We are an integrator that builds sheet-metal cutting cells, each fitted to one customer's hall.
We want a flatbed fiber laser cutter with two exchange pallets that we can put into these cells, 60 machines a year.

1. The cutting field is 2000 x 4000 mm. One pallet is loaded while the other is being cut.
2. Each pallet carries 1200 kg of sheet. A swap takes 25 s at most. Sheets are laid down no higher than 950 mm above the floor.
3. The head traverses at 70 m/min along both sides of the sheet, accelerates at 0.8 g and repeats within 0.1 mm.
4. We supply the 2 kW laser source (440 x 460 x 177 mm, 45 kg, water-cooled, 7 kW) and a cutting head of up to 5 kg. The delivery fiber must not bend tighter than 100 mm at rest, or 150 mm where it moves.
5. Machine and controls stand on 12.0 x 4.8 m. Scrap comes out into a 3.2 m aisle along one long side.
6. The machine holds 600 kg of slag and offcuts between emptyings. One person empties it without a crane.
7. Our extraction fan gives 4500 m3/h at 3000 Pa through a 250 mm hose. We want 0.4 m/s of air going down through the sheet where it is being cut.
8. Supply is 380 V three-phase. The machine draws up to 15 kW, without chiller and fan. Compressed air is at 6 bar.
9. We build the laser-safe cabin around the machine. Emergency stops are needed at the operator's place, at the controls and at the loading end.
10. The operator works at a front corner, and must be able to move screen and keyboard out of the way.
11. The machine weighs no more than 7 t.
12. The works cost aim is 45,000 euros, without the parts we supply.

**Design reasoning**

**What should move**

The first question is whether the sheet moves or the head. A loaded pallet weighs 1200 kg plus a frame that I estimate at 480 kg. At 0.8 g it would need 1680 x 7.85 = 13 kN. A gantry with carriage and head comes to about 275 kg, or 2.2 kN. So the sheet lies still and the gantry runs along it.

A turning ball screw can't drive the long axis. A 40 mm screw 4.3 m long whirls at about 290 rpm, and 70 m/min on a 40 mm lead needs 1750. I use ground helical racks, with a 1.5 kW servo at each end of the gantry. Each gives 4.8 N m x 7 x 0.95 / 31.8 mm = 1000 N, so the pair has 2000 N continuous and 6000 N peak. I allow half as much again for the rotors, so 0.8 g takes some 3.2 kN, which the motors can hold for (2000/3200)² = 39 % of the time. At 200 mm a pinion turn, 80 m/min is 2800 rpm at the motor.

The carriage and slide weigh about 55 kg and need 430 N plus the rotor. Their 750 W servo gives 500 N, and 1500 N at peak. The Z axis has a 400 W servo with a brake on a 16 x 10 ball screw: 720 N for a slide and head of 8 kg.

The beam is an aluminium extrusion, 180 x 170 mm and 2920 long. A welded steel tube would need seats welded on, then stress relief. The extrusion brings pads, shoulders and T-slots with it, and the mill takes off only 2 mm. Sixty beams are 175 m a year, enough to carry a die. The outer walls alone have I = 23.8 million mm4, so 540 N in the middle of 2720 mm bends them 0.14 mm, which the height sensor follows.

The Y rails and racks sit on flat bars welded to the bed. The bed is stress relieved, then both seats are milled in one set-up, with a ridge that locates rail and rack. The 0.1 mm depends on this.

**Two pallets without a lift**

Exchange to the side would add a pallet's 2.24 m to a width that is already 4.2 m, and only 4.8 is allowed. The pallets therefore leave at the rear. A common cutting height would need a lift for 1680 kg, with its guides and its time. I run the pallets on two fixed levels 152 mm apart and let the Z axis make up the difference with 280 mm of stroke. I expect this to be the largest saving toward the cost aim. The slat tips lie at 830 and 678 mm.

One roller chain ties the pallets to opposite runs, so a single 2.2 kW braked gearmotor swaps both. The travel is 5763 mm. At 376 mm/s, with the last 400 mm crept at about 100 mm/s, a swap takes some 20 s.

Each pallet has eight wheels. If it rocks on four, a wheel carries 1680 x 9.81 / 4 = 4.1 kN. The tracks are 30 x 40 flat bar. Their longest clear span, 990 mm on the shuttle frame, sees 4100 x 990 / 4 / 8000 = 127 MPa. With a wheel right above them, the ribs that hold the bed's tracks see 4100 x 78 on a 55 x 10 section, or 63 MPa. Those of the shuttle frame see 83 MPa in their 60 x 10 posts, 112 mm from the load. The wheel axles reach 136 MPa at 20 mm diameter. A pallet cross tube of 40 x 80 x 4 sags 1.8 mm under 2 kN spread along it. Two taper pins lock the pallet that is being cut, and the rear one enters a slot so that a warm pallet can grow.

**Slag, smoke and cables**

Drawn over the whole bed, 1.25 m3/s would give only 0.12 m/s. Roofs and walls part the bed into four bays, and air-driven gates open only the bay under the head: 1.25 / (1.17 x 2.27) = 0.47 m/s. The top tubes of the bed serve as ducts, which saves separate ones.

The roofs also funnel slag into four drawers of 200 kg each. A scrap conveyor would need a drive and a pit or a higher bed. A full drawer of about 280 kg rolls at roughly 55 N.

The source stands in the bottom of the cabinet. Fiber, water and cables run through a steel floor duct, where the gas hose joins them, into a side tray, then through three cable carriers with bend radii of 200, 157 and 163 mm. The fiber lies in their outer layer. At tight corners it leaves the bundle and keeps 100 mm.

**Making and fitting**

At 60 a year nothing else justifies tooling. Frames are sawn from box section and flat bar and welded. Covers are laser-cut and folded. Gantry plates are milled from 6061, and axles are turned. Hollow section also keeps the mass down. Rails, racks, reducers, servos, carriers and bellows are bought.

The bed is welded, relieved, milled, painted and levelled on its feet. The shuttle frame is bolted on with the lower pallet in it. Gates, locks and the chain drive come next, then the upper pallet, and both pallets are tied to the chain. Side panels, rails and racks go on after that. End seats, beam, drives, carriage and head follow, then cables, covers and cabinet. For service, the Z cover and the motor hoods lift off with the cables in place, apart from the lead of the Z cover's light, the slats lift out of their combs, and the idler has 40 mm of take-up for a worn chain.

**The check**

1. Loading while cutting: met, the second pallet then stands wholly behind the bed. Field: met, 2010 x 4010 mm between switches. The last 30 mm or so lies past the last slat, so small parts there can tip.
2. Payload: met against yield, with 127 MPa of 235 in the tracks and 136 of 355 in the axles. Fatigue of the welds still has to be worked out for your number of swaps. Swap time: about 20 s, to be tested. Loading height: met, 830 mm at most.
3. Speed: met, 80 m/min. Acceleration: met on peak force, within the duty above. Repeatability: to be tested.
4. Source and head: met, 488 mm of 704 in the cabinet and 5 kg on a 720 N drive. Fiber: met where it moves, 157 mm or more against 150. At rest it is drawn at just 100 mm, so its corners need formers.
5. Floor: met, 10.56 x 4.23 m, and 10.8 m long while the console swings. The drawers come out 2.8 m into the 3.2 m aisle.
6. Scrap: 600 kg is met, with 800 kg in four drawers. They roll out by hand and need no crane, but the pull on a full one is to be tested. How one person gets 200 kg out of a drawer isn't shown and needs a method.
7. Air speed: 0.47 m/s by calculation, to be tested with real leakage, above all with the upper pallet in, because the bay walls end 165 mm below it. Air drawn evenly through these gaps too leaves 1.25 / (2.27 x (1.17 + 2 x 0.165)) = 0.37 m/s, a miss. The walls need flaps that rise to the upper pallet and fold for the lower one; their drive has to be worked out. So has the pressure lost on the way, out of the fan's 3000 Pa.
8. Supply: met. Source, motors and controls add up to 13.8 kW of rated power, and the pallet motor doesn't run while the laser cuts, which leaves 3.4 kW for losses and peaks. The air cylinders work at 6 bar.
9. Stops: met, with five buttons: console, cabinet, left side of the shuttle frame and both rear corners. None stands beside the drawers, and whether you need one there is to be asked.
10. Console: met, it swings through 90 degrees.
11. Mass: estimated at 5.5 to 6 t, to be weighed.
12. Cost: not costed; parts and hours have to be priced before release. The fixed levels, the single chain drive, the ducts in the frame and the sawn and folded parts serve it.

Some weak spots stay open. With the upper pallet in, only the control keeps the nozzle out of the slats, because the Z stroke reaches 162 mm below their tips. A second lower Z switch, live while that pallet is in, must back it up. A part that tips up more than 47 mm on the lower pallet meets the upper one during a swap. Caught there, it can shove a sheet off beside the loader. A light curtain that looks along the bed through this gap, between the upper pallet's stop lugs, must stop the gearmotor. A full steel sheet of 1200 kg is 19 mm thick and leaves it 28 mm, so its height, and its sight along 10 m of bright metal, have to be tried out. From full speed the gantry should stop in about 67 mm, and its switch trips 70 mm before the buffer, which leaves little. X and Y have no brakes, so if the mains or a drive fails at full speed, the buffers may have to absorb ½ x 412 x 1.33² = 364 J, rotors included. Whether two 30 mm pads can take that must be calculated, then tested. A coasting gantry can also hit someone, so at an emergency stop the safety relay lets the drives brake first, which takes 412 x 1.33 / 6000 = 0.09 s, and cuts their power after 0.5 s even if one of them fails to. A gantry that doesn't brake runs 0.67 m in that time, and then coasts. Your cabin's doors must stay locked until it stands, which I still have to ask of you. The beam is open, and the machine is safe only inside your cabin.

**What the model still lacks**

The model that follows has neither the light curtain, the second Z switch, the fiber's formers nor the flaps yet, and all four hold up its release.

design.py (build123d, millimetres) builds the pieces and their assembly, and ends with product, the parts list, where each made piece names the folder of its shop programs. Its other words: bodies: what moves as one, the first standing still; joins: how the copies of a body hold; joints: a tree, each at 0 in the pose drawn; stops: copies that meet at the end of a range; couples: gears, screws, belts and cables; cables: drawn only; order: each copy with the way it comes from, and how far; show: about six seconds of the product at work; slings: cloth or cord fast to two bodies; carries: the load of its use; yearly: how many are made in a year; spec: the ratings, loads, sizes and flows of such a product; drives: what moves each axis; tools: tool points with their payload; tolerances: datums, sizes and fits that matter, by piece. Part 1 of 7:

FILE: design.py
"""Flatbed fiber laser cutter, field 2000 x 4000, with two exchange pallets, swing-arm console and control cabinet."""
import math
from collections import defaultdict, namedtuple
from contextlib import contextmanager

from build123d import *


# ======================================================================================================== sizes
# x runs across the bed from its middle, y along it from the front fascia, z up from the floor.
Tube = namedtuple("Tube", "w h wall")  # outside corners are 2 x wall
SHEET, LONG_BEND, TRAY_BEND = 2, 4, 6  # long panels are folded over a wider die, which leaves a larger inside radius

# Skin of the bed
HALF, BED_LENGTH, SKIN_LOW, SKIN_TOP = 1500, 5950, 98, 750
FASCIA_HALF, UPPER_RADIUS, LOWER_RADIUS = 1240, 100, 80
GROOVE_LOW, GROOVE_TOP, GROOVE_RETURN = 395, 460, 25
BORDER, CAP_DEPTH, PANEL_LENGTH = 28, 200, 2390
REAR_PANEL_Y = CAP_DEPTH + 2 * PANEL_LENGTH
GUARD_Y, GUARD_DEPTH, GUARD_TOP, FENCE_LENGTH = 110, 82, 826, 345
TRAY_Y, TRAY_END, TRAY_OUT, TRAY_LOW, TRAY_TOP, TRAY_CORNER, LID_END = 1352, 4970, 1660, 440, 545, 40, 2820
TRAY_PORT_Y, TRAY_BRACKET, TRAY_PEG, PEG_AT, STAY_Y, STAY_X, STAY = 2735, 6, 16, (25, 480), 245, 1345, 3
# The floor duct behind the cabinet: tread plate, hood over the cabinet's cable entry, riser into the side tray
TREAD, TREAD_TOP, TREAD_PLATE, CABLE_HOOD, CABLE_HOOD_TOP, RISER, TIE = (1500, 2268, 2020, 2840), 50, 4, (2035, 2255, 1905, 2135), 320, Tube(150, 150, 4), (100, 6)

# Welded bed
TOP_TUBE, BOTTOM_TUBE, UPRIGHT, CROSS_DUCT = Tube(200, 200, 8), Tube(200, 120, 8), Tube(200, 120, 8), Tube(200, 300, 8)
FRONT_BEAM, FRONT_SILL, FRONT_POST, LIGHT_RAIL = Tube(100, 200, 8), Tube(100, 120, 6), Tube(100, 100, 6), Tube(80, 60, 3)
GIRDER_X, GIRDER_Y, GIRDER_END = 1378, 190, 5930
INNER, SIDE = GIRDER_X - TOP_TUBE.w / 2, GIRDER_X + TOP_TUBE.w / 2
SILL_LOW, SILL_TOP, DECK_LOW, DECK = 100, 220, 520, 720
FRONT_Y, DUCT_Y = GIRDER_Y - FRONT_BEAM.w / 2, GIRDER_END - CROSS_DUCT.w / 2
UPRIGHT_YS = [250 + 1170 * k for k in range(5)]
RIB_YS, RIB, RIB_MOUTH = [560 + 645 * k for k in range(9)], 10, 52
FOOT_X, FOOT_YS, FOOT_BLOCK = 1350, (240, 1710, 3180, 4650, 5400), (180, 50)
FOOT_INSIDE = 150
VENT = 8  # tubes that welding shuts breathe through such a hole in the furnace
# Extraction, for 4500 m3/h at 3000 Pa: each bay draws through two inlets in the underside of each top tube, which is 0.47 m/s over the bay
INLET, GATE_STROKE, DUCT_PORT, OUTLET, OUTLET_Y, DUCT_Z = 70, 160, 80, 250, 5810, (SILL_TOP + DECK_LOW) / 2
WEB = 4
GATE_YS, INLET_PITCH, GATE_END, GATE_HALF, GATE_PLATE = [y + 170 for y in UPRIGHT_YS[:-1]], 2 * GATE_STROKE, 2.5 * GATE_STROKE, 84, 3
GATE_NOSE = GATE_END + GATE_STROKE + 55
GATE_HOLES, DEFLECTOR_Z, BAY_WALL, SHIELD_LOW, LOOM_X, LOOM_Z = [(y, z) for y in (-92, GATE_NOSE - 30) for z in (-55, 55)], 470, (5, 90), 475, 1249, 508
# Scrap drawers run on four wheels: two behind, in angle tracks, and two in front, on the floor
DRAWER_DEPTH, DRAWER_LOW, DRAWER_END, DRAWER_PLATE, DRAWER_RIB, DRAWER_RIBS = 100, 250, 1320, 4, Tube(30, 20, 2), 6
CART_WHEEL, CART_WIDTH, CART_HALF, CART_CHEEK, DRAWER_TRACK, DRAWER_PLAY, DRAWER_STOP = 80, 25, 488, 10, (40, 50, 4), 2, (20, 12)
TAIL_X, LEG_X, HANDLE, HANDLE_AT, DRAWER_FACE = DRAWER_END + 52, -1560, 25, (-1545, 450), -SIDE - SHEET - DRAWER_PLATE
DRAWER_GAUGE, DRAWER_TRACK_TOP, DRAWER_STOP_X = CART_HALF + 3 + CART_WIDTH + DRAWER_PLAY, SILL_TOP + DRAWER_TRACK[2], 2 - SIDE + DRAWER_STOP[0]
DRAWER_WIDTH, DRAWER_TRACK_HALF, DRAWER_TRACK_MID = 2 * (DRAWER_GAUGE - DRAWER_PLAY), 1446, -30
DRAWER_TRAVEL = TAIL_X - DRAWER_STOP_X - math.sqrt(DRAWER_STOP[1] * (CART_WHEEL - DRAWER_STOP[1]))
DRAWER_YS = [(a + b) / 2 for a, b in zip(UPRIGHT_YS, UPRIGHT_YS[1:])]

# Profile guides: HGW30, HGW25 and HGH15, with the holes of that standard
Guide = namedtuple("Guide", "width height pitch screw seat block_width block_length total across along block_screw")
Y_GUIDE = Guide(28, 26, 80, 8, 14, 90, 100, 42, 72, 52, 10)
X_GUIDE = Guide(23, 22, 60, 6, 13, 70, 84, 36, 57, 45, 8)
Z_GUIDE = Guide(15, 15, 60, 4, 9.7, 34, 61, 28, 26, 26, 4)
# Servos and planetary reducers, with standard flanges
Servo = namedtuple("Servo", "flange plate pilot circle screw length shaft stub")
Y_SERVO, X_SERVO, Z_SERVO = Servo(130, 12, 110, 145, 8, 178, 22, 55), Servo(80, 8, 70, 90, 5, 122, 19, 35), Servo(60, 7, 50, 70, 4, 136, 14, 30)
Reducer = namedtuple("Reducer", "flange pilot circle screw length shaft stub key lift")  # lift: of the pinion above the shaft's end
Y_REDUCER, X_REDUCER, RATIO = Reducer(115, 110, 130, 8, 140, 32, 85, 10, 4), Reducer(90, 80, 100, 6, 110, 22, 68, 6, 1), 7
HUB_CLAMP = 14  # the clamping screw of a reducer's hub lies so far under its top
Mount = namedtuple("Mount", "outline thick slots turn")
Y_MOUNT, X_MOUNT = Mount((-64, 80, -88, 88), 15, (100, 150), 0), Mount((-80, 80, -50, 66), 12, (136, 60), 90)
PINION_TURN, PINION_WIDTH, RACK, RACK_PITCH, RACK_LENGTHS = 200, 26, 24, 125, {"Rack": 1000, "Short rack": 250}  # module 2, 30 teeth, helix 19.53
PINION_R, RACK_BACK = round(PINION_TURN / (2 * math.pi), 1), 22  # the rack's back lies 22 behind its pitch line
RACK_DOWEL, RACK_DOWEL_SEAT = (6, 35), (5.98, 15)  # an ISO 2338 pin takes the thrust of each short rack, which has only two screws
STOP, BUFFER, STRIKER, SHOULDER = (58, 50, 28), 30, 20, 5  # a steel striker meets the buffer, ahead of the guide block; rails and racks lie against a shoulder
SWITCH, SWITCH_YS, SWITCH_HOLES = 18, (-5, 25), (7, 18)  # a switch senses upward at y = 0
# A switch trips so far before its buffer. From full speed, with the rotors and 4 ms of delay, Y stops in 67, X in 42 and Z in 4; a creeping pallet in 2.
TRIP, FIELD, MARGIN = {"Y": 70, "X": 50, "Z": 5, "pallet": 2}, (2000, 4000), 5

# Y axis
Y_FRONT, RAIL_X, SEAT_WIDTH, SEAT_TOP, SEAT_Y, SEAT_LENGTH = -3115, 1360, 100, 735, 395, 4890  # at its front buffers the gantry is still 25 from the fences
Y_RANGE = (Y_FRONT, Y_FRONT + FIELD[1] + 2 * (MARGIN + TRIP["Y"]))
Y_BLOCK_YS, Y_STRIKE, Y_RACK_X, Y_RACK_Y, Y_DRIVE_Y, OIL_HOLE = (3680, 4080), 80, 1286, 910, 4075, (1382, 3900)  # a striker's face lies Y_STRIKE from the middle of its block
Y_RAIL_Y, Y_RAIL_END = Y_BLOCK_YS[0] - Y_STRIKE + Y_RANGE[0], Y_BLOCK_YS[1] + Y_STRIKE + Y_RANGE[1]
DATUM, SEAT_BAR = (Y_RACK_X + RACK_BACK, RAIL_X - Y_GUIDE.width / 2), 25  # the edges of the ridge on a rail seat, and the flat bar that both are milled from
Y_RAIL_LENGTH, Y_DRIVE_X, BASE_LOW = Y_RAIL_END - Y_RAIL_Y, Y_RACK_X - PINION_R, SEAT_TOP + Y_GUIDE.total
BASE_TOP = BASE_LOW + 25
END_IN, END_OUT, END_FRONT, END_BACK, HOOD_IN, HOOD_WALL, HOOD_BACK, HOOD_TOP = 1180, 1475, 3595, 4170, 1340, 1420, 3870, 1211
SHOE_TOP, MOTOR_HOOD_Y, MOTOR_HOOD_TOP = 958, 3980, 1160
CHEEK_XS, CHEEK, JOINING = (1230, 1430), 12, 20
Y_BELLOWS, X_BELLOWS = (1230, 1430, 728, 755, 805), (3600, 3850, 960, 1190)
Y_FOLD, X_FOLD, PLEATS = 38, 21, {"front": 72, "rear": 78, "X": 70}  # a pleat opens to 1.65 x the depth of its fold, and shuts to 3

# Beam and X axis
BEAM_Y, BEAM_Z, BEAM_DEPTH, BEAM_HEIGHT, BEAM_HALF, BEAM_WALL, BEAM_WEB, BEAM_CORE, PAD = 3740, 1050, 180, 170, 1460, 8, 5, 60, 5
BEAM_LOW, BEAM_BACK = BEAM_Z - BEAM_HEIGHT / 2, BEAM_Y + BEAM_DEPTH / 2
PAD_STEP, PAD_STOCK, TOP_PAD, FRONT_PAD = 4, 2, (-30, 40), 18  # height of the shoulders, stock on the straightened extrusion, and the pads' edges from their rails
PAD_TOP, PAD_FRONT, T_SLOT = BEAM_Z + BEAM_HEIGHT / 2 + PAD, BEAM_Y - BEAM_DEPTH / 2 - PAD, 45
CX, X_END, X_BLOCK, TOP_RAIL_Y, FRONT_RAIL_Z, X_RACK_Y = 35, FIELD[0] / 2 + MARGIN + TRIP["X"], 75, 3690, 1025, 3800
PLATE, CARRIAGE_HALF, CARRIAGE_BACK, MAST, MAST_TOP, GUSSET_X, X_OIL_HOLE = 20, 138, 3850, 5, 1560, 125, (-100, 3738)
X_RAIL_HALF, X_DRIVE_Y = X_END + CARRIAGE_HALF, X_RACK_Y - PINION_R
X_RAIL_LENGTH = 2 * X_RAIL_HALF
RACK_SHOULDER, RAIL_SHOULDER = X_RACK_Y + RACK_BACK - BEAM_Y, FRONT_RAIL_Z - X_GUIDE.width / 2 - BEAM_Z  # from the beam's axis; the front rail is the master, and the top one is tightened as the carriage runs along
SADDLE_LOW, BODY_BACK = PAD_TOP + X_GUIDE.total, PAD_FRONT - X_GUIDE.total
SADDLE_TOP, BODY_FRONT = SADDLE_LOW + PLATE, BODY_BACK - PLATE
X_TRAY_HALF, X_TRAY_OUT, X_TRAY_TOP, X_TRAY_STEP, U_TURN_X = 1170, 3970, 1111, 105, -330
FIBER_BEND, FIBER_DIP, FIBER_GUARD = 100, (-380, 60), (510, 90, 80)  # the fiber's least radius at rest, where it dips under the beam's tray to keep it, and the steel pan round the dip

# Z axis and head
Z_RANGE, BODY_LOW, BODY_TOP, Z_RIB, Z_RAIL_X, Z_RAIL_LOW, Z_RAIL_LENGTH, Z_BLOCK_ZS = (-190, 90), 980, 1412, 20, 75, 985, 420, (1208, 1282)
SCREW_Y, LEAD, LOWER_SUPPORT, UPPER_SUPPORT, NUT_Z, MOTOR_PLATE = BODY_FRONT - 25, 10, (982, 1002), (1337, 1362), (1196, 1206, 1243), 12
SLIDE_BACK = BODY_FRONT - Z_RIB - Z_GUIDE.total
SLIDE_FRONT, SLIDE_HALF, SLIDE_LOW, SLIDE_TOP = SLIDE_BACK - 12, 105, 1040, 1318
NOZZLE_Y, NOZZLE_Z, HEAD_EARS, FOCUS = 3470, 858, [(x, z) for x in (-52, 52) for z in (212, 302)], 10
PLUG_LOCK = 396  # height of the screw in the head's socket that locks the fiber's plug
COVER_FRONT, COVER_STEP, COVER_BACK, COVER_LOW, COVER_SILL, COVER_TOP = 3380, 3595, 3965, 970, 1198, 1572
COVER_HALF, Z_LIGHT, Z_SWITCH_X = CARRIAGE_HALF + SHEET, 1275, 43
BRACKET, CLEAT, CLEAT_HOLE = 5, (12, 75, 16), 63  # the carriers' brackets, and the cleats that hold the lift-off covers

# Cable carriers: bend radius, width, height, link pitch, middle of the bend, fixed end, moving end
Carrier = namedtuple("Carrier", "radius width height pitch bend fixed moving")
Y_CARRIER, Y_CARRIER_X = Carrier(200, 130, 60, 80, 4600, 2870, 4020), 1580
X_CARRIER, X_CARRIER_Y = Carrier(157, 80, 60, 60, 740, -140, CX + COVER_HALF + 8), 3920
Z_CARRIER = Carrier(163, 70, 55, 55, 1726, 1510, 1410)
Y_CARRIER_Z = TRAY_LOW + SHEET + Y_CARRIER.height / 2 + Y_CARRIER.radius
X_CARRIER_Z = X_TRAY_TOP + X_CARRIER.height / 2 + X_CARRIER.radius
Z_CARRIER_Y = CARRIAGE_BACK - Z_CARRIER.height / 2 - Z_CARRIER.radius
Y_SHELF, X_SHELF = Y_CARRIER_Z + Y_CARRIER.radius - Y_CARRIER.height / 2, X_CARRIER_Z + X_CARRIER.radius - X_CARRIER.height / 2

# Pallets and their chain drive
CHAIN_PITCH, CHAIN_TEETH, CHAIN_X, CHAIN_Z, IDLER_Y, CHAIN_SPAN = 19.05, 25, 1195, 645, 330, 320.5  # ISO 606 12B-1, 666 links; the span is in links
CHAIN_R, SPROCKET_Y, SWAP, TAKE_UP = 76, IDLER_Y + CHAIN_SPAN * CHAIN_PITCH, 302.5 * CHAIN_PITCH, 40  # the idler takes up four links, so a worn chain can be shortened by a pair
BUFFER_POST, PALLET_BUFFER, BUFFER_PLATE, STOP_LUG = (60, 25), 35, 20, (20, 60)
PALLET_Y, PALLET_LENGTH, PALLET_HALF, UPPER_Z = GIRDER_Y + BUFFER_POST[1] + PALLET_BUFFER, 4200, 1120, 725
LOWER_Z, TOW_Y = UPPER_Z - 2 * CHAIN_R, IDLER_Y + 9.5 * CHAIN_PITCH - PALLET_Y
PALLET_SIDE, PALLET_CROSS, PALLET_CAP = Tube(60, 80, 5), Tube(40, 80, 4), 5
SLAG_CAP = (40, 3)  # a loose angle over each cross tube takes the beam and sheds the melt
SLAT_PITCH, SLATS_A_BAY, BAYS, SLAT, SLAT_HALF, SLAT_LOW, SLAT_TOP, TOOTH_PITCH, TOOTH = 63, 11, 6, 3, 1035, 30, 105, 45, 15
BAY = SLAT_PITCH * SLATS_A_BAY
CROSS_YS, COMB_XS, COMB, COMB_TOP, HALVING = [21 + BAY * k for k in range(BAYS + 1)], (-990, -330, 330, 990), 6, 65, 15
WHEEL_YS, WHEEL, WHEEL_FLANGE, WHEEL_WIDTH, AXLE_COLLAR = (350, 1517, 2683, 3850), 60, 72, 36, 4
TRACK_X, TRACK, TRACK_Y, CREEP = 1148, (30, 40), 245, 400  # the pallets creep over the last 400
GEARBOX_HOLES, IDLER_HOLES, IDLER_BACK = [(82, -55), (82, 55), (-82, 18), (-82, 62)], (90, 70), 105
TOW_WIDTH, TOW_TOP, TOW_SLOT, TOW_FORK, CHAIN_PIN, TOW_HOLE = 44, 36, 20.2, 35, 5.72, 5.75  # the fork spans one outer link, and takes the pins of a 12B-2 connecting link
GUARD_IN, CHAIN_GUARD_TOP, SPROCKET_GUARD, IDLER_GUARD = 1172, 770, 97, (1166, 1226, 738, 450)
# Two taper pins on each level lock the pallet that is being cut
LOCK, LOCK_LENGTH, LOCK_PIN, LOCK_STROKE, LOCK_SCREW, LOCK_BUSH, LOCK_SEAT, LOCK_SOCKET = 64, 85, 16, 25, 24, (26, 16), 25.98, (40, 10, 35)
LOCK_X, LOCK_SPANS = TRACK_X + TRACK[0] / 2 + LOCK / 2, {"Front": 0, "Rear": 4}
LOCK_SLOT = 20  # the rear bush is slotted along the bed, so that the pallet can grow when warm
LOCK_YS = {end: (RIB_YS[k] + RIB_YS[k + 1]) / 2 for end, k in LOCK_SPANS.items()}

# Shuttle frame
SHUTTLE_HALF, SHUTTLE_END, SHUTTLE_LOW, SHUTTLE_TOP, SHUTTLE_SEAM, SHUTTLE_CORNER, SHUTTLE_GROOVE = 1440, 10380, 135, 735, 7990, 60, 66
SHUTTLE_MID, SHUTTLE_FLANGE = (SHUTTLE_LOW + SHUTTLE_TOP) / 2, 55
RUNNER, SHUTTLE_CROSS, RUNNER_X, RUNNER_END, JOINT_PLATE = Tube(120, 200, 6), Tube(100, 200, 5), 1170, PALLET_Y + SWAP + PALLET_LENGTH + PALLET_BUFFER, 12
REAR_LIP, STATION_Z, SIDE_STOP_Y, STATION = 10269, 600, 6500, [("Stop button", -1330), ("Stop button", 1330), ("Start button", 1240)]  # the buttons at the loading station
RUNNER_TOP, RUNNER_OUT = LOWER_Z - TRACK[1], RUNNER_X + RUNNER.w / 2
RUNNER_LOW = RUNNER_TOP - RUNNER.h
JOINT_HOLES = [(x, z) for x in (140, 200) for z in (-60, 60)]
SHUTTLE_CROSS_YS, SHUTTLE_RIB_YS, SHUTTLE_FOOT_X = (6160, 8330, 10170), (6070, 7070, 7870, 8110, 9090, 10070), 1290

# Console
PIVOT_X, PIVOT_Y, PIVOT_LOW, PIVOT_TOP, SLEEVE_LOW, SWING, STOP_PIN_R = 1620, 262, 252, 317, 378, 90, 29
SLEEVE, ARM, SOCKET, POST = Tube(60, 80, 4), Tube(50, 50, 4), Tube(60, 60, 4), Tube(50, 50, 3)  # each tube enters with 2 of play, and is welded against the wall that its load presses on
SLEEVE_Y, SLEEVE_END, ARM_Z, POST_Y, SOCKET_LOW, SOCKET_TOP, POST_LOW = 152, 296, 429, -34, 398, 523, 470
POST_X = PIVOT_X - (SOCKET.w - POST.w) / 2 + SOCKET.wall
DESK, DESK_TOP, STAND = (1160, 1675, -150, 55), 880, 5
BOX_X, BOX_WIDTH, BOX_TOP, BOX_FRONT, BOX_LEAN = 1490, 228, 980, -10, 14
MONITOR, MONITOR_X, MONITOR_Z = (290, 34, 468), 1523, 1231
CONSOLE_PORT, CONSOLE_RISER_X = (385, 250), 1425
BUTTONS, BUTTON_ROW, BUTTON_PLATE, BUTTON_SCREWS = {"Stop button": -52, "Start button": 5, "Pause button": 68}, 62, (222, 94, 51), (196, 64)  # the plate's width, height and middle

# Cabinet
CABINET_X, CABINET_Y, CABINET_HALF, CABINET_DEPTH, CABINET_LOW, CABINET_TOP = 2261, 1290, 366, 605, 133, 1676
CABINET_FRONT_R, CABINET_REAR_R, BAND_LOW, BAND_TOP, BAND_LENGTH, CABINET_WALL, CABINET_RIM = 80, 60, 847, 950, 430, 354, 22
CASTOR_X, CASTOR_YS, CASTOR_HOLES = 299, (110, 455), (74, 36)
BACKPLATE_Y, BACKPLATE, BASE_PLATE, ENTRY_X, ENTRY_Z, DUCT_ZS, DUCT_HOLE_X, RAIL_HOLE_X = 48, 3, 10, -80, 270, (700, 1030, 1340), 280, 290
DOOR_WIDTH, DOOR_DEPTH, DOOR_LOW, DOOR_TOP, DOOR_LAP, JAMB_X, HINGE_ZS = 660, 16, 345, 1520, 17, 312, (500, 1355)
HINGE_LEAF, HINGE_HOLES, SEAL = 3, [(0, -65), (0, -85)], 16
FITTINGS, FILTER, LATCH_X, ISOLATOR, ISOLATOR_AT = {"Filter fan": (0, -380), "Outlet filter": (0, 420)}, 224, 290, 46, (240, 1575)
LIGHT_PORT, PANEL_EARTH, DOOR_EARTH, BED_EARTH, EARTH_BOSS = (280, (BAND_LOW + BAND_TOP) / 2), (300, 520), (-200, -200), (1060, -110), 12
BOARD, BOARD_HOLES = (200, 80, 1.6), [(x, y) for x in (-95, 0, 95) for y in (-35, 35)]
CABINET_BUTTONS = {"Stop button": -240, "Start button": -160}  # stop and reset, beside the isolator
# Bought units with two fixing ears, and those on the 35 mm rail: width, height, depth
EARED = {"Y servo drive": (90, 160, 180), "X servo drive": (50, 160, 170), "Z servo drive": (42, 160, 150), "Inverter": (90, 160, 145), "Control PC": (230, 170, 70),
         "Braking resistor": (60, 165, 30), "Gas valve": (45, 70, 60), "Valve island": (150, 60, 55), "Oil pump": (150, 200, 130),
         "Junction box": (120, 120, 60), "Oil distributor": (24, 50, 25), "Console hub": (40, 100, 30), "Gas regulator": (50, 100, 60), "Pressure switch": (30, 50, 60)}
BREAKERS = {"Source breaker": 16, "Drive breaker": 25, "Control breaker": 6}  # amperes
BRANCH_BREAKERS = {"Y breaker": 16, "X breaker": 10, "Z breaker": 6}
RAILED = {**dict.fromkeys([*BREAKERS, "Inverter breaker"], (54, 85, 70)), **dict.fromkeys(BRANCH_BREAKERS, (18, 85, 70)),
          "Contactor": (55, 85, 90), "Safety relay": (23, 100, 115), "Power supply": (63, 125, 113), "Terminal strip": (520, 55, 45)}

# Grommets line a hole: width, height, corner radius, wall
GROMMETS = {"Tray grommet": (120, 110, 12, SHEET), "Gantry grommet": (124, 50, 10, SHEET), "Beam grommet": (120, 80, 10, SHEET), "Carriage grommet": (74, 44, 5, SHEET),
            "Panel grommet": (25, 25, 12.5, SHEET), "Post grommet": (25, 25, 12.5, POST.wall), "Socket grommet": (25, 25, 12.5, SOCKET.wall), "Backplate grommet": (10, 10, 5, BACKPLATE),
            "Fiber grommet": (470, 26, 10, SHEET)}

# Metric screws: pitch, clearance hole, counterbore, socket head
PITCH = {3: 0.5, 4: 0.7, 5: 0.8, 6: 1, 8: 1.25, 10: 1.5, 12: 1.75, 16: 2, 22: 1.5, 24: 3, 25: 1.5}
CLEARANCE = {3: 3.4, 4: 4.5, 5: 5.5, 6: 6.6, 8: 9, 10: 11, 12: 13.5}
SLOT_LENGTH = {5: 7, 6: 8}  # in long sheets, under the screw's head
COUNTERBORE = {3: 6.5, 4: 7.5, 5: 9.5, 6: 11, 8: 14, 10: 17.5}
SOCKET_HEAD, BUTTON_HEAD = {3: 5.5, 4: 7, 5: 8.5, 6: 10, 8: 13, 10: 16}, {4: (7.6, 2.2), 5: (9.5, 2.75), 6: (10.5, 3.3)}
CLINCH_SHANK, DOWEL_SEAT, WASHERS = 6.4, 9.97, {"Washer M12": (13, 24, 2.5), "Clamp washer M8": (8.4, 23, 4)}
HEXAGON = {6: (10, 4), 8: (13, 5.3), 10: (16, 6.4), 12: (18, 7.5)}

# ======================================================================================================== helpers
UP, DOWN, FRONT, BACK, RIGHT, LEFT = (0, 0, 1), (0, 0, -1), (0, -1, 0), (0, 1, 0), (1, 0, 0), (-1, 0, 0)
SIDES, HAND, OUT, IN = (1, -1), {1: "right", -1: "left"}, {1: RIGHT, -1: LEFT}, {1: LEFT, -1: RIGHT}
CUT, FROM_BASE, FROM_TOP = Mode.SUBTRACT, (Align.CENTER, Align.CENTER, Align.MIN), (Align.CENTER, Align.CENTER, Align.MAX)
HERE, TURNED, FLIPPED = Location(), Rot(0, 0, 180), Rot(0, 180, 0)
SPIN, ROLL = {1: HERE, -1: TURNED}, {1: HERE, -1: FLIPPED}  # two ways in which a piece of the right side serves on the left


def facing(at, way, across=None):
    """A place whose z points along way, and whose x along across."""
    return Location(Plane(origin=at, z_dir=way, x_dir=across or (BACK if abs(way[0]) > 0.9 else RIGHT)))


def grid(a, b):
    """The corners of a rectangle a x b about the origin."""
    return [(u * a / 2, v * b / 2) for u in SIDES for v in SIDES]


def square(circle):
    """Four holes on a bolt circle."""
    return grid(circle / math.sqrt(2), circle / math.sqrt(2))


def cluster(d):
    """Four holes of this size side by side."""
    return grid(d + WEB, d + WEB)


def row(length, pitch):
    """Holes at this pitch, centred on a length that runs from 0."""
    count = int((length - 20) // pitch) + 1
    return [(length - (count - 1) * pitch) / 2 + k * pitch for k in range(count)]


def spot(place, x, y, z=0):
    return tuple((place * Pos(x, y, z)).position)


def block(x0, x1, y0, y1, z0, z1, mode=Mode.ADD):
    with Locations(((x0 + x1) / 2, (y0 + y1) / 2, (z0 + z1) / 2)):
        Box(abs(x1 - x0), abs(y1 - y0), abs(z1 - z0), mode=mode)


def rods(points, way, d, length, mode=Mode.ADD):
    """A cylinder from each point along way."""
    with Locations(*[facing(p, way) for p in points]):
        Cylinder(d / 2, length, align=FROM_BASE, mode=mode)


def rod(d, z0, z1, mode=Mode.ADD):
    rods([(0, 0, min(z0, z1))], UP, d, abs(z1 - z0), mode)


def bend_of(before, corner, after, radius):
    """Start, middle and end of the arc that rounds a corner."""
    a, b = (before - corner).normalized(), (after - corner).normalized()
    half = math.radians(a.get_angle(b)) / 2
    return [corner + a * (radius / math.tan(half)), corner + (a + b).normalized() * (radius / math.sin(half) - radius), corner + b * (radius / math.tan(half))]


def outline(*corners):
    """A sketch through corners (u, v), or (u, v, radius) where they are round."""
    points = [Vector(c[0], c[1]) for c in corners]
    runs = [bend_of(points[k - 1], points[k], points[(k + 1) % len(points)], c[2]) if len(c) > 2 and c[2] else [points[k]] for k, c in enumerate(corners)]
    with BuildSketch() as sketch:
        with BuildLine():
            for last, run in zip(runs[-1:] + runs, runs):
                if (run[0] - last[-1]).length > 1e-6:
                    Line(last[-1], run[0])
                if len(run) > 1:
                    ThreePointArc(*run)
        make_face()
    return sketch.sketch


def oblong(u0, u1, v0, v1, radius=0):
    return outline((u0, v0, radius), (u1, v0, radius), (u1, v1, radius), (u0, v1, radius))


def folded(*corners, t=SHEET, r=None):
    """The section of a folded sheet along its middle line. A bend's inside radius is r, or t; (u, v, radius) gives the outside radius of a rolled one."""
    points, sides = [Vector(c[0], c[1]) for c in corners], {1: [], -1: []}
    ways = [(b - a).normalized() for a, b in zip(points, points[1:])]
    for k, corner in enumerate(corners):
        before, after = ways[max(k - 1, 0)], ways[min(k, len(ways) - 1)]
        mitre = Vector(-(before + after).Y, (before + after).X) / (1 + before.dot(after))
        turn = before.cross(after).Z
        for side in SIDES:
            at = points[k] + mitre * (side * t / 2)
            sides[side].append((at.X, at.Y, abs(turn) > 1e-6 and (corner[2] if len(corner) > 2 else (r or t) + t) - t * (side * turn > 0)))
    return outline(*sides[1], *sides[-1][::-1])


def along(axis, sketch, start, end, mode=Mode.ADD):
    """Extrudes a sketch along an axis. Its u, v are y, z along "x"; x, z along "y"; and x, y along "z"."""
    plane, way = {"x": (Plane.YZ, RIGHT), "y": (Plane.XZ, BACK), "z": (Plane.XY, UP)}[axis]
    extrude(Pos(Vector(way) * min(start, end)) * (plane * sketch), abs(end - start), dir=way, mode=mode)


def tube(axis, size, start, end):
    w, h, wall = size
    with BuildSketch(mode=Mode.PRIVATE) as section:
        RectangleRounded(w, h, 2 * wall)
        RectangleRounded(w - 2 * wall, h - 2 * wall, wall, mode=CUT)
    along(axis, section.sketch, start, end)


def tube_end(size):
    return oblong(-size.w / 2, size.w / 2, -size.h / 2, size.h / 2, 2 * size.wall)


def turned(*corners):
    """Revolves a profile of (diameter, z) about the z axis."""
    revolve(Plane.XZ * outline(*[(c[0] / 2, *c[1:]) for c in corners]), Axis.Z)


def other_hand(side):
    if side < 0:
        mirror(about=Plane.YZ, mode=Mode.REPLACE)


def screws_at(piece, sets, copy):
    """The screws of these sets that point into the piece being built, in its own coordinates, by size."""
    box, home, found = BuildPart._get_context().part.bounding_box(), PLACES[piece][copy].inverse(), defaultdict(list)
    for at, d, length in [screw for name in sets for screw in SCREWS[name]]:
        ends = [spot(home * at, 0, 0, z) for z in (1, -length)]
        if all(min(a, b) <= high and max(a, b) >= low for a, b, low, high in zip(*ends, box.min, box.max)):
            found[d, length].append(home * at)
    return found.items()


def clear(piece, *sets, sunk=0, copy=0):
    """Clearance holes for sets of screws; sunk is how far a counterbore reaches above the seat of the head."""
    for (d, length), places in screws_at(piece, sets, copy):
        with Locations(*places):
            Cylinder(CLEARANCE[d] / 2, length, align=FROM_TOP, mode=CUT)
            if sunk:
                Cylinder(COUNTERBORE[d] / 2, sunk, align=FROM_BASE, mode=CUT)


def slots(piece, screws, way):
    """Short slots for a long row of screws, which take up the scatter of sheet and frame. way: along the row."""
    for (d, length), places in screws_at(piece, [screws], 0):
        with BuildSketch(*[facing(at.position, axis_of(at), way) for at in places]) as openings:
            SlotOverall(SLOT_LENGTH[d], CLEARANCE[d])
        extrude(openings.sketch, -length, mode=CUT)


def port(piece, grommet):
    """The hole that a grommet lines."""
    (w, h, radius, t), at = GROMMETS[grommet], PLACES[piece][0].inverse() * PLACES[grommet][0]
    extrude(at * oblong(-w / 2, w / 2, -h / 2, h / 2, radius), t, dir=axis_of(at), mode=CUT)


def clinch(piece, *sets):
    """Holes for the shanks of M5 clinch nuts."""
    for (d, length), places in screws_at(piece, sets, 0):
        with Locations(*places):
            Cylinder(CLINCH_SHANK / 2, length, align=FROM_TOP, mode=CUT)


def tap(piece, *sets, blind=False, past=12, copy=0):
    """Tapped holes for sets of screws: through the wall to past the screw's tip, or blind with the tap drill's run-out and point."""
    for (d, length), places in screws_at(piece, sets, copy):
        depth, core = length + 2 * PITCH[d], (d - PITCH[d]) / 2
        with Locations(*places):
            Cylinder(d / 2, depth if blind else length + past, align=FROM_TOP, mode=CUT)
            if blind:
                Cylinder(core, depth + 2 * PITCH[d], align=FROM_TOP, mode=CUT)
                with Locations((0, 0, -depth - 2 * PITCH[d])):
                    Cone(0, core, 0.6 * core, align=FROM_TOP, mode=CUT)


# ======================================================================================================== layout
# Where each copy stands, on which body, and how it is joined, in the order of assembly.
PLACES, SCREWS, BODIES, JOINS, ORDER, STANDARD = defaultdict(list), defaultdict(list), defaultdict(list), [], [], {}
BODIES["frame"], benches = [], [ORDER]


def copies(piece, places, on):
    places = places if isinstance(places, list) else [places]
    names = [f"{piece}-{len(PLACES[piece]) + k + 1}" for k in range(len(places))]
    PLACES[piece] += places
    BODIES[on] += names
    return names


def step(names, way, travel=300):
    benches[-1].append({"put": names, "from": list(way), "travel": travel})


def round_about(*moves):
    """The last step doesn't come straight: these moves lead from its place outward."""
    benches[-1][-1] = {"put": benches[-1][-1]["put"], "path": [list(move) for move in moves]}


def put(piece, places=HERE, way=UP, on="frame", travel=300, **joins):
    """Puts copies that don't touch each other, coming from way; weld=[...], glue=[...] and so on join each of them to those copies."""
    names = copies(piece, places, on)
    JOINS.extend([name, other, how] for how, others in joins.items() for name in names for other in others)
    step(names, way, travel)
    return names


def put_unit(place, way, parts, travel=300):
    """Puts the parts {piece: body} of one bought unit together."""
    names = [copies(piece, place, on)[0] for piece, on in parts.items()]
    step(names, way, travel)
    return names


def screw(name, size, points, way, on="frame", travel=0):
    """Drives a set of screws, with thread locker on all that moves. points: under their heads; way: where the heads look."""
    piece = {"ISO4762": "Cap screw", "ISO7380": "Button screw", "ISO4017": "Hex bolt"}[size.split()[0]] + " " + size.split()[1]
    d, length = map(int, size.split(" M")[1].split("x"))
    STANDARD[piece] = size
    SCREWS[name] += [(facing(p, way), d, length) for p in points]
    return put(piece, [facing(p, way) for p in points], way, on, travel or length + 5)


def on_washers(piece, points, way):
    """Lays washers on these points, and gives the points under the heads."""
    put(piece, [facing(p, way) for p in points], way, travel=20)
    return [tuple(Vector(p) + Vector(way) * WASHERS[piece][2]) for p in points]


@contextmanager
def aside(name, way=UP, travel=600):
    """What is put inside is built on a bench first, and then comes from way."""
    benches.append([])
    yield
    steps = benches.pop()
    benches[-1].append({"group": name, "steps": steps})
    step(["@" + name], way, travel)


def axis_of(place, way=UP):
    return tuple(Vector(spot(place, *way)) - place.position)


def put_rail(piece, guide, place, length, size, name, on="frame"):
    """A profile rail runs along y of its place and stands up along z."""
    rail = put(piece, place, axis_of(place), on, 60)
    screw(name, size, [spot(place, 0, y, guide.seat) for y in row(length, guide.pitch)], axis_of(place), on)
    return rail


def put_racks(place, count, name, seat, on="frame"):
    """Racks in a row along y of their place, with the pitch line on that axis and the teeth toward -x. The short one comes last, and is pinned to the seat."""
    names = []
    for k, piece in enumerate(["Rack"] * count + ["Short rack"]):
        at = place * Pos(0, k * RACK_LENGTHS["Rack"], 0)
        names += put(piece, at, UP, on, 60)
        screw(name, "ISO4762 M6x30", [spot(at, RACK_BACK - 9, y, RACK - 6.5) for y in row(RACK_LENGTHS[piece], RACK_PITCH)], UP, on)
    put("Rack dowel", at * Pos(RACK_BACK - 9, RACK_LENGTHS["Short rack"] / 2, RACK - RACK_DOWEL[1]), UP, on, 40, press=seat)
    return names


def put_switch(place, name, on="frame", length=20):
    """An inductive switch that looks along z of its place; its target passes 1.5 to 3 above it."""
    put("Limit switch", place, axis_of(place), on, 40)
    screw(name, f"ISO4762 M3x{length}", [spot(place, 0, y, SWITCH - 4) for y in SWITCH_HOLES], axis_of(place), on)


def put_stop(place, axis, beside, on="frame"):
    """Buffer and stop block at the end of a rail, where y of the place points away from it; beside is the limit switch's side, if there is one."""
    guide, strike, lift = (Y_GUIDE, Y_STRIKE, SHOULDER) if axis == "Y" else (X_GUIDE, CARRIAGE_HALF - X_BLOCK, 0)
    stop = put("Stop block", place * Pos(0, BUFFER, 0), UP, on, 60)
    screw(f"{axis} stops", "ISO4762 M8x30", [spot(place, x, BUFFER + STOP[1] / 2 + y, STOP[2] - 9.5) for x, y in grid(30, 26)], UP, on)
    if beside:  # under the wing of the block
        put_switch(place * Pos(beside * (guide.width + 11), 0.38 * guide.block_length - strike - TRIP[axis], lift), f"{axis} switches", on, 20 + lift)
    return put("Axis buffer", place, UP, on, 60, glue=stop)


def put_strikers(axis, guide, places, d, seat, on):
    """Strikers that straddle a rail, screwed under a plate; seat is the height of the screws' heads."""
    strikers = put(f"{axis} striker", places, DOWN, on, 60)
    screw(f"{axis} striker", f"ISO4762 M{d}x{30 if d > 6 else 25}", [(*spot(at, s * (0.75 * guide.width + 1), 0)[:2], seat) for at in places for s in SIDES], UP, on)
    return strikers


def put_button(piece, place, on="frame"):
    put(piece, place, axis_of(place), on, 60)
    put("Button nut", place * Pos(0, 0, -SHEET - 6), axis_of(place, DOWN), on, 30)


def put_eared(piece, place, name, size="ISO4762 M5x8", on="frame"):
    put(piece, place, axis_of(place), on, 200)
    screw(name, size, [spot(place, 0, v * (EARED[piece][1] / 2 + 7), 3) for v in SIDES], axis_of(place), on)


def put_rack_drive(axis, name, place, on, reducer, servo, plate):
    """Reducer on its plate, keyed pinion and servo; the place lies on the plate's top."""
    pinion_on, rotor_on, top = f"{name} pinion", f"{name} rotor", place * Pos(0, 0, reducer.length)
    _, output, hub = put_unit(place, UP, {f"{axis} reducer": on, f"{axis} reducer output": pinion_on, f"{axis} reducer input": rotor_on})
    screw(f"{axis} reducer", f"ISO4762 M{reducer.screw}x{2 * reducer.screw + 4}", [spot(place, x, y, reducer.screw + 0.5 - plate) for x, y in square(reducer.circle)], DOWN, on)
    seat = place * Pos(0, 0, -reducer.stub + reducer.lift)
    put(f"{axis} pinion key", seat, axis_of(place, RIGHT), pinion_on, 20)
    pinion = put(f"{axis} pinion", seat, DOWN, pinion_on, 60, press=[output])[0]
    stator, rotor = put_unit(top * Rot(180, 0, 0), UP, {f"{axis} servo": on, f"{axis} servo rotor": rotor_on})
    screw(f"{axis} hub", "ISO4762 M4x12", [spot(place, servo.shaft / 2 + 5, 5, reducer.length - HUB_CLAMP)], axis_of(place, BACK), rotor_on, reducer.flange)
    JOINS.append([hub, rotor, "clamp"])
    screw(f"{axis} servo", f"ISO4762 M{servo.screw}x{25 if axis == 'Y' else 16}", [spot(top, x, y, servo.plate) for x, y in square(servo.circle)], UP, on)
    return dict(at=spot(place, 0, 0), on=on, output=output, hub=hub, pinion=pinion, stator=stator, rotor=rotor)


CARRIERS = {"Y": (Y_CARRIER, facing((Y_CARRIER_X, Y_CARRIER.bend, Y_CARRIER_Z), RIGHT, BACK)), "X": (X_CARRIER, facing((X_CARRIER.bend, X_CARRIER_Y, X_CARRIER_Z), FRONT, RIGHT)),
            "Z": (Z_CARRIER, facing((CX, Z_CARRIER_Y, Z_CARRIER.bend), RIGHT, UP))}


def carrier_holes(axis, end, lift):
    """The two holes in the floor of a carrier's fixed (-1) or moving (1) end link, so far above its underside."""
    size, at = CARRIERS[axis]
    return [spot(at, (size.moving if end > 0 else size.fixed) - size.bend + 20, end * size.radius - size.height / 2 + lift, w * size.width / 4) for w in SIDES]


def put_carrier(axis, way, fixed_on, moving_on):
    size, at = CARRIERS[axis]
    put(f"Cable carrier chain {axis}", at, way, fixed_on, size.bend - size.fixed + 600)
    for end, on in ((-1, fixed_on), (1, moving_on)):
        screw(f"{axis} carrier", "ISO7380 M5x10", carrier_holes(axis, end, 4), axis_of(at, BACK), on)


def put_clinch_nuts(axis, tray, on):
    put("Clinch nut", [facing(at, DOWN) for at in carrier_holes(axis, -1, -SHEET)], DOWN, on, 10, press=tray)


def put_grommet(piece, place, into, on="frame"):
    put(piece, place, axis_of(place), on, 20, snap=into)


def put_earth(place, sheet=None, on="frame"):
    """An earth point of its own: serrated washer on bare metal, ring lug, screw. A sheet gets a welded boss for it."""
    if sheet:
        put("Earth boss", place, axis_of(place), on, 20, weld=sheet)
        place = place * Pos(0, 0, EARTH_BOSS)
    put("Serrated washer", place, axis_of(place), on, 20)
    put("Earth lug", place * Pos(0, 0, 1), axis_of(place), on, 20)
    screw("earth", "ISO4762 M6x12", [spot(place, 0, 0, 2)], axis_of(place), on)


def put_cleats(cover, middle, half, feet, on):
    """Welds cleats (side, y, z, the way along y that it points) into a cover, flush with its edges; gives their screws' places by side."""
    for s, y, z, v in feet:
        put("Cover cleat", Pos(middle + s * (half - CLEAT[0] / 2), y, z) * SPIN[v], OUT[s], on, 30, weld=cover)
    return {side: [(middle + s * (half + SHEET), y + v * CLEAT_HOLE, z) for s, y, z, v in feet if s == side] for side in SIDES}


def put_foot(x, y, top, under):
    put("Foot block", Pos(x, y, top) * SPIN[1 if x > 0 else -1], DOWN, weld=under)
    return lambda: put_levelling_foot(x, y, top - FOOT_BLOCK[1])


def put_levelling_foot(x, y, under):
    with aside(f"foot {len(PLACES['Levelling foot']) + 1}", DOWN, 120):
        put("Levelling foot", Pos(x, y, 0))
        put("Foot locknut", Pos(x, y, under - 12), travel=120)


PALLET_AT, wheels, tows = {"upper pallet": Pos(0, PALLET_Y, UPPER_Z), "lower pallet": Pos(0, PALLET_Y + SWAP, LOWER_Z)}, {}, {}
PALLET_IN, AXLE_Z = PALLET_HALF - PALLET_SIDE.w, WHEEL / 2
BUFFER_X, BUFFER_Z, lugs = PALLET_HALF - PALLET_SIDE.w / 2, LOWER_Z + PALLET_SIDE.h / 2, []
CAP_Z = PALLET_CROSS.h + PALLET_CROSS.w / 2 + math.sqrt(2) * SLAG_CAP[1] + (math.sqrt(2) - 2) * 2 * PALLET_CROSS.wall  # the ridge of an angle that lies on a tube's round corners


def put_wheel(axle, axle_at, side, pallet):
    wheel, hub_at = f"wheel {len(wheels) + 1}", axle_at * Pos(0, 0, AXLE_COLLAR)
    with aside(wheel, OUT[side], 60):
        tyre = put("Pallet wheel", hub_at, on=wheel)
        for z, way in ((0, IN[side]), (WHEEL_WIDTH - 12, OUT[side])):
            _, outer = put_unit(hub_at * Pos(0, 0, z), way, {"Bearing inner ring": pallet, "Bearing outer ring": wheel}, 30)
            JOINS.append([outer, tyre[0], "press"])
    put("Circlip", hub_at * Pos(0, 0, WHEEL_WIDTH), OUT[side], pallet, 10, snap=[axle])
    wheels[wheel] = dict(on=pallet, at=spot(hub_at, 0, 0, WHEEL_WIDTH / 2), tyre=tyre[0])


def put_pallet(pallet, way, travel):
    at = PALLET_AT[pallet]
    with aside(pallet, way, travel):
        right = put("Pallet side", at * Pos(BUFFER_X, 0, PALLET_SIDE.h / 2), on=pallet)
        bars = put("Pallet cross tube", [at * Pos(0, y, PALLET_CROSS.h / 2) for y in CROSS_YS], on=pallet, weld=right)
        left = put("Pallet side", at * Pos(-BUFFER_X, 0, PALLET_SIDE.h / 2), on=pallet, weld=bars)
        for s, side in zip(SIDES, (right, left)):
            put("Pallet end cap", [at * Pos(s * BUFFER_X, y, PALLET_SIDE.h / 2) for y in (0, PALLET_LENGTH - PALLET_CAP)], on=pallet, weld=side)
        tows[pallet] = put("Tow block", at * Pos(PALLET_HALF, TOW_Y, 0), RIGHT, pallet, weld=right)
        sockets = [at * Pos(-LOCK_X, y - PALLET_Y, LOCK_SOCKET[1]) for y in LOCK_YS.values()]
        holders = put("Lock socket", sockets, LEFT, pallet, weld=left)
        if pallet == "upper pallet":  # they meet the rear buffers, which lie under the rim of the shuttle frame
            lugs.extend(put("Stop lug", at * Pos(s * BUFFER_X, PALLET_LENGTH, 0), DOWN, pallet, weld=side)[0] for s, side in zip(SIDES, (right, left)))
        combs = [put("Slat comb", [at * Pos(x, CROSS_YS[k], 0) for x in COMB_XS], on=pallet, weld=bars[k:k + 2]) for k in range(BAYS)]
        axle_places = {s: [at * facing((s * PALLET_HALF, y, AXLE_Z), OUT[s]) for y in WHEEL_YS] for s in SIDES}
        axles = {s: put("Wheel axle", axle_places[s], OUT[s], pallet, 80, weld=side) for s, side in zip(SIDES, (right, left))}
        for bush, holder, place in zip(("Lock bush", "Slotted lock bush"), holders, sockets):
            put(bush, place, DOWN, pallet, 30, press=[holder])
        for s in SIDES:
            for axle, axle_at in zip(axles[s], axle_places[s]):
                put_wheel(axle, axle_at, s, pallet)
        for y, four in zip(CROSS_YS, combs):  # the slats lie loose in the combs
            put("Slat", [at * Pos(0, y + SLAT_PITCH * (n + 0.5), 0) for n in range(SLATS_A_BAY)], on=pallet, travel=100, rests=four)
        for y, bar in zip(CROSS_YS, bars):
            put("Slag cap", at * Pos(0, y, CAP_Z) * Rot(-135, 0, 0), on=pallet, travel=100, rests=[bar])


def put_pallet_switch(y, level, turn, track):
    """A switch under the side of the pallet that runs on this level; its lead points along y as turned."""
    at = Pos(BUFFER_X, y, level - 3 - SWITCH) * SPIN[turn]
    put("Switch arm", Pos(spot(at, 0, sum(SWITCH_HOLES) / 2)), LEFT, travel=60, weld=track)
    return lambda: put_switch(at, "pallet switches")


def put_pallet_buffers(y, way, levels):
    """Two buffers for the lower pallet, and two for the upper one."""
    SCREWS["pallet buffers"] += [(facing((s * BUFFER_X, y, z), way), 8, 10) for z in levels for s in SIDES]
    return put("Pallet buffer", [at for at, _, _ in SCREWS["pallet buffers"][-4:]], way, travel=30)


# ---- Bed: two ladder girders and cross members, MAG welded with the rail seats on, and stress relieved; the seats are milled and drilled afterwards, both in one set-up
sill, girder, upright, tracks, rail_seats, feet, drawer_stops, deflectors = {}, {}, {}, {}, {}, [], [], []
SILL_Z, DECK_Z = (SILL_LOW + SILL_TOP) / 2, (DECK_LOW + DECK) / 2
sill[1] = put("Bottom tube right", Pos(GIRDER_X, GIRDER_Y, SILL_Z))
cross = put("Cross member", [Pos(0, max(y, GIRDER_Y + BOTTOM_TUBE.w / 2), SILL_Z) for y in UPRIGHT_YS], weld=sill[1])
sill[-1] = put("Bottom tube left", Pos(-GIRDER_X, GIRDER_Y, SILL_Z), weld=cross)
duct = put("Cross duct", Pos(0, DUCT_Y, DUCT_Z), weld=sill[1] + sill[-1])
put("Duct cap", Pos(SIDE - 8, DUCT_Y, DUCT_Z), RIGHT, weld=duct)
outlet = put("Outlet plate", Pos(-SIDE, DUCT_Y, DUCT_Z), LEFT, weld=duct)
put("Outlet spigot", Pos(-SIDE - 4, OUTLET_Y, DUCT_Z), LEFT, weld=outlet)
for s in SIDES:
    upright[s] = put("Upright", [Pos(s * GIRDER_X, y, SILL_TOP) * SPIN[s] for y in UPRIGHT_YS], weld=sill[s])
for k, y in enumerate(DRAWER_YS):
    for v, member in zip(SIDES, (cross[k + 1], cross[k])):
        track = put("Drawer guide", Pos(DRAWER_TRACK_MID, y + v * (DRAWER_GAUGE + DRAWER_TRACK[2]), SILL_TOP) * SPIN[-v], weld=[member])
        drawer_stops += put("Drawer stop", Pos(DRAWER_STOP_X, y + v * (DRAWER_GAUGE - 15), DRAWER_TRACK_TOP), weld=track)
for k, y in enumerate(UPRIGHT_YS):
    deflectors += put("Slag deflector", Pos(0, y, DEFLECTOR_Z), weld=[upright[s][k] for s in SIDES])
for s in SIDES:
    girder[s] = put(f"Top tube {HAND[s]}", Pos(s * GIRDER_X, GIRDER_Y, DECK_Z), weld=upright[s] + duct)
    put("Girder end plate", Pos(s * GIRDER_X, (GIRDER_END + BED_LENGTH) / 2, 0) * SPIN[s], BACK, weld=girder[s] + sill[s])
    rail_seats[s] = put(f"Rail seat {HAND[s]}", HERE, weld=girder[s])
front_sill = put("Front sill", Pos(0, FRONT_Y, SILL_Z), FRONT, weld=sill[1] + sill[-1])
posts = put("Front post", [Pos(s * GIRDER_X, FRONT_Y, SILL_TOP) for s in SIDES], FRONT, weld=front_sill)
front_beam = put("Front beam", Pos(0, FRONT_Y, DECK_Z), FRONT, weld=girder[1] + girder[-1] + posts)
light_rail = put("Light rail", Pos(0, FRONT_Y - FRONT_POST.w / 2 - LIGHT_RAIL.w / 2, (GROOVE_LOW + GROOVE_TOP) / 2), FRONT, weld=posts)
for s in SIDES:
    put("Cheek plate", Pos(s * (SIDE + SHEET / 2), 0, 0), OUT[s], weld=front_beam + front_sill)
    ribs = put("Track rib", [Pos(s * INNER, y, 0) * SPIN[s] for y in RIB_YS], IN[s], weld=girder[s])
    tracks[s] = put("Bed track", [Pos(s * TRACK_X, TRACK_Y, z) for z in (UPPER_Z, LOWER_Z)], IN[s], weld=ribs)
    for k, (a, b) in enumerate(zip(RIB_YS, RIB_YS[1:-1])):
        put("Lock shield" if s < 0 and k in LOCK_SPANS.values() else "Spark shield", Pos(0, (a + b) / 2, 0) * SPIN[s], IN[s], weld=ribs[k:k + 2])
    put("Buffer post", Pos(s * BUFFER_X, GIRDER_Y, 0), BACK, travel=25, weld=front_beam)
    if s > 0:
        put("Chain guide", [Pos(CHAIN_X, RIB_YS[0] - 20, CHAIN_Z + v * CHAIN_R - 8) for v in SIDES], BACK, travel=5600, weld=ribs)
        put("Idler lug", Pos(INNER, IDLER_Y + IDLER_BACK + 5, CHAIN_Z), IN[s], travel=40, weld=girder[s])
    for k, y in enumerate(FOOT_YS):
        feet.append(put_foot(s * FOOT_X, y, SILL_LOW, sill[s]))

for y, deflector in list(zip(UPRIGHT_YS, deflectors))[1:]:
    put("Bay wall", Pos(0, y, DEFLECTOR_Z - 0.35), weld=[deflector, tracks[1][1], tracks[-1][1]])
# Each pallet has its own switch for the cutting position, ahead of the field; behind the field the lower one uncovers a switch as it begins to creep in
switches = [put_pallet_switch(PALLET_Y + TRIP["pallet"], z, 1, [track]) for z, track in zip((LOWER_Z, UPPER_Z), tracks[1][::-1])]
switches.append(put_pallet_switch(PALLET_Y + PALLET_LENGTH + CREEP, LOWER_Z, -1, tracks[1][1:]))
for fit in switches + feet:
    fit()
front_buffers = put_pallet_buffers(GIRDER_Y + BUFFER_POST[1], BACK, (BUFFER_Z, UPPER_Z + PALLET_SIDE.h / 2))

# ---- Shuttle frame, bolted to the bed's rear end
runner, buffer_plate, low_track, rear_posts, feet = {}, {}, {}, [], []
with aside("shuttle frame", BACK):
    for s in SIDES:
        runner[s] = copies("Runner", Pos(s * RUNNER_X, BED_LENGTH + JOINT_PLATE, RUNNER_TOP - RUNNER.h / 2), "frame")
    step(runner[1], UP)
    shuttle_cross = put("Shuttle cross member", [Pos(0, y, RUNNER_LOW - SHUTTLE_CROSS.h / 2) for y in SHUTTLE_CROSS_YS], DOWN, weld=runner[1] + runner[-1])
    step(runner[-1], UP)
    put("Gearmotor plate", Pos(RUNNER_OUT, SPROCKET_Y, CHAIN_Z), RIGHT, weld=runner[1])
    for s in SIDES:
        put("Joint plate", Pos(s * RUNNER_X, BED_LENGTH + JOINT_PLATE / 2, RUNNER_TOP - RUNNER.h / 2) * SPIN[s], FRONT, weld=runner[s])
        buffer_plate[s] = put("Buffer plate", Pos(s * RUNNER_X, RUNNER_END + BUFFER_PLATE / 2, 0) * SPIN[s], BACK, weld=runner[s])
        rear_posts += put("Rear post", Pos(s * RUNNER_X, REAR_LIP + 1, SHUTTLE_MID), BACK, weld=buffer_plate[s])
        low_track[s] = put("Shuttle track", Pos(s * TRACK_X, BED_LENGTH + 1, LOWER_Z), weld=runner[s])
        ribs = put("Shuttle rib", [Pos(s * RUNNER_OUT, y, 0) * SPIN[s] for y in SHUTTLE_RIB_YS], OUT[s], weld=runner[s])
        put("Shuttle track", Pos(s * TRACK_X, BED_LENGTH + 1, UPPER_Z), weld=ribs)
        for y, member in list(zip(SHUTTLE_CROSS_YS, shuttle_cross))[1:]:
            feet.append(put_foot(s * SHUTTLE_FOOT_X, y, RUNNER_LOW - SHUTTLE_CROSS.h, [member]))
    put("Rear strip", Pos(0, SHUTTLE_END - 24, SHUTTLE_MID), BACK, weld=rear_posts)
    put_pallet_switch(RUNNER_END - PALLET_BUFFER - CREEP, LOWER_Z, -1, low_track[1])()
    rear_buffers = put_pallet_buffers(RUNNER_END, FRONT, (BUFFER_Z, UPPER_Z - STOP_LUG[1] / 2))
    for foot in feet:
        foot()
    put_pallet("lower pallet", FRONT, 4400)
screw("joint", "ISO4017 M12x30", on_washers("Washer M12", [(s * (RUNNER_X + x), BED_LENGTH + JOINT_PLATE, RUNNER_TOP - RUNNER.h / 2 + z) for s in SIDES for x, z in JOINT_HOLES], BACK), BACK)

# ---- Extraction gates, pallet locks, valves, oil pump
gates, gate_places = [], [Pos(s * GIRDER_X, y, DECK_LOW - GATE_PLATE) * Rot(0, -90, 0) for s in SIDES for y in GATE_YS]
for k, place in enumerate(gate_places):
    body, s = f"gate {k + 1}", SIDES[k // len(GATE_YS)]
    with aside(body, OUT[s], 300):
        plate = put("Gate plate", place)
        put("Gate guide", [place * Pos(0, GATE_END / 2 + 40, 0) * Rot(a, 0, 0) * Pos(-10, 0, -GATE_HALF - 4.5) for a in (0, 180)], DOWN, weld=plate)
        put("Cylinder bracket", place * Pos(0, GATE_NOSE - 8, 0), DOWN, weld=plate)
        put("Extraction gate", place, FRONT, body, 600)
        put("Nut M8", facing(spot(place, -30, GATE_END + 25), BACK), BACK, body, 30)
        gates.append(put_unit(Pos(spot(place, -30, GATE_NOSE)) * Rot(0, 90 * s, 0), BACK, {"Gate cylinder": "frame", "Gate cylinder rod": body}))
        put("Nut M8", facing(spot(place, -30, GATE_END + 20), FRONT), FRONT, body, 30)
    screw("gates", "ISO4762 M6x12", [spot(place, 0, y, z) for y, z in GATE_HOLES], DOWN)
locks = {}
for level, z in (("lower", LOWER_Z), ("upper", UPPER_Z)):
    for end, y in LOCK_YS.items():
        name = f"{level} {end.lower()} lock"
        locks[name] = dict(at=(-LOCK_X, y, z), by=put_unit(Pos(-LOCK_X, y, z), UP, {f"{end} lock cylinder": "frame", f"{end} lock pin": name}))
        screw("locks", "ISO4017 M8x45", [(TRACK[0] / 2 - TRACK_X, y + v * LOCK_SCREW, z - TRACK[1] / 2) for v in SIDES], RIGHT)
DUCT_FACE = facing((0, DUCT_Y - CROSS_DUCT.w / 2, DUCT_Z), FRONT)
VALVE_WALL = [("Oil pump", 240), ("Valve island", 480), ("Pressure switch", 720), ("Gas regulator", 800), ("Gas valve", 900), ("Gas valve", 980), ("Pressure switch", 1050), ("Junction box", 1150)]
for piece, x in VALVE_WALL:
    put_eared(piece, DUCT_FACE * Pos(x, 0, 0), "valves", "ISO4762 M5x12")
put_earth(DUCT_FACE * Pos(*BED_EARTH, 0))

# ---- Pallet drive: gearmotor, idler with its jack screw, chain
GEARBOX_AT, IDLER_AT = facing((RUNNER_OUT + 12, SPROCKET_Y, CHAIN_Z), LEFT, FRONT), facing((INNER, IDLER_Y, CHAIN_Z), LEFT, FRONT)
SPROCKET_AT = facing((CHAIN_X, SPROCKET_Y, CHAIN_Z), LEFT, FRONT)
with aside("gearmotor"):
    gearmotor = put_unit(GEARBOX_AT, RIGHT, {"Gearmotor": "frame", "Gearmotor shaft": "sprocket"})
    put("Sprocket key", SPROCKET_AT, FRONT, "sprocket", 20)
    put("Drive sprocket", SPROCKET_AT, LEFT, "sprocket", 60, press=gearmotor[1:])
screw("gearmotor", "ISO4762 M10x25", [spot(GEARBOX_AT, x, y, -12) for x, y in GEARBOX_HOLES], RIGHT)
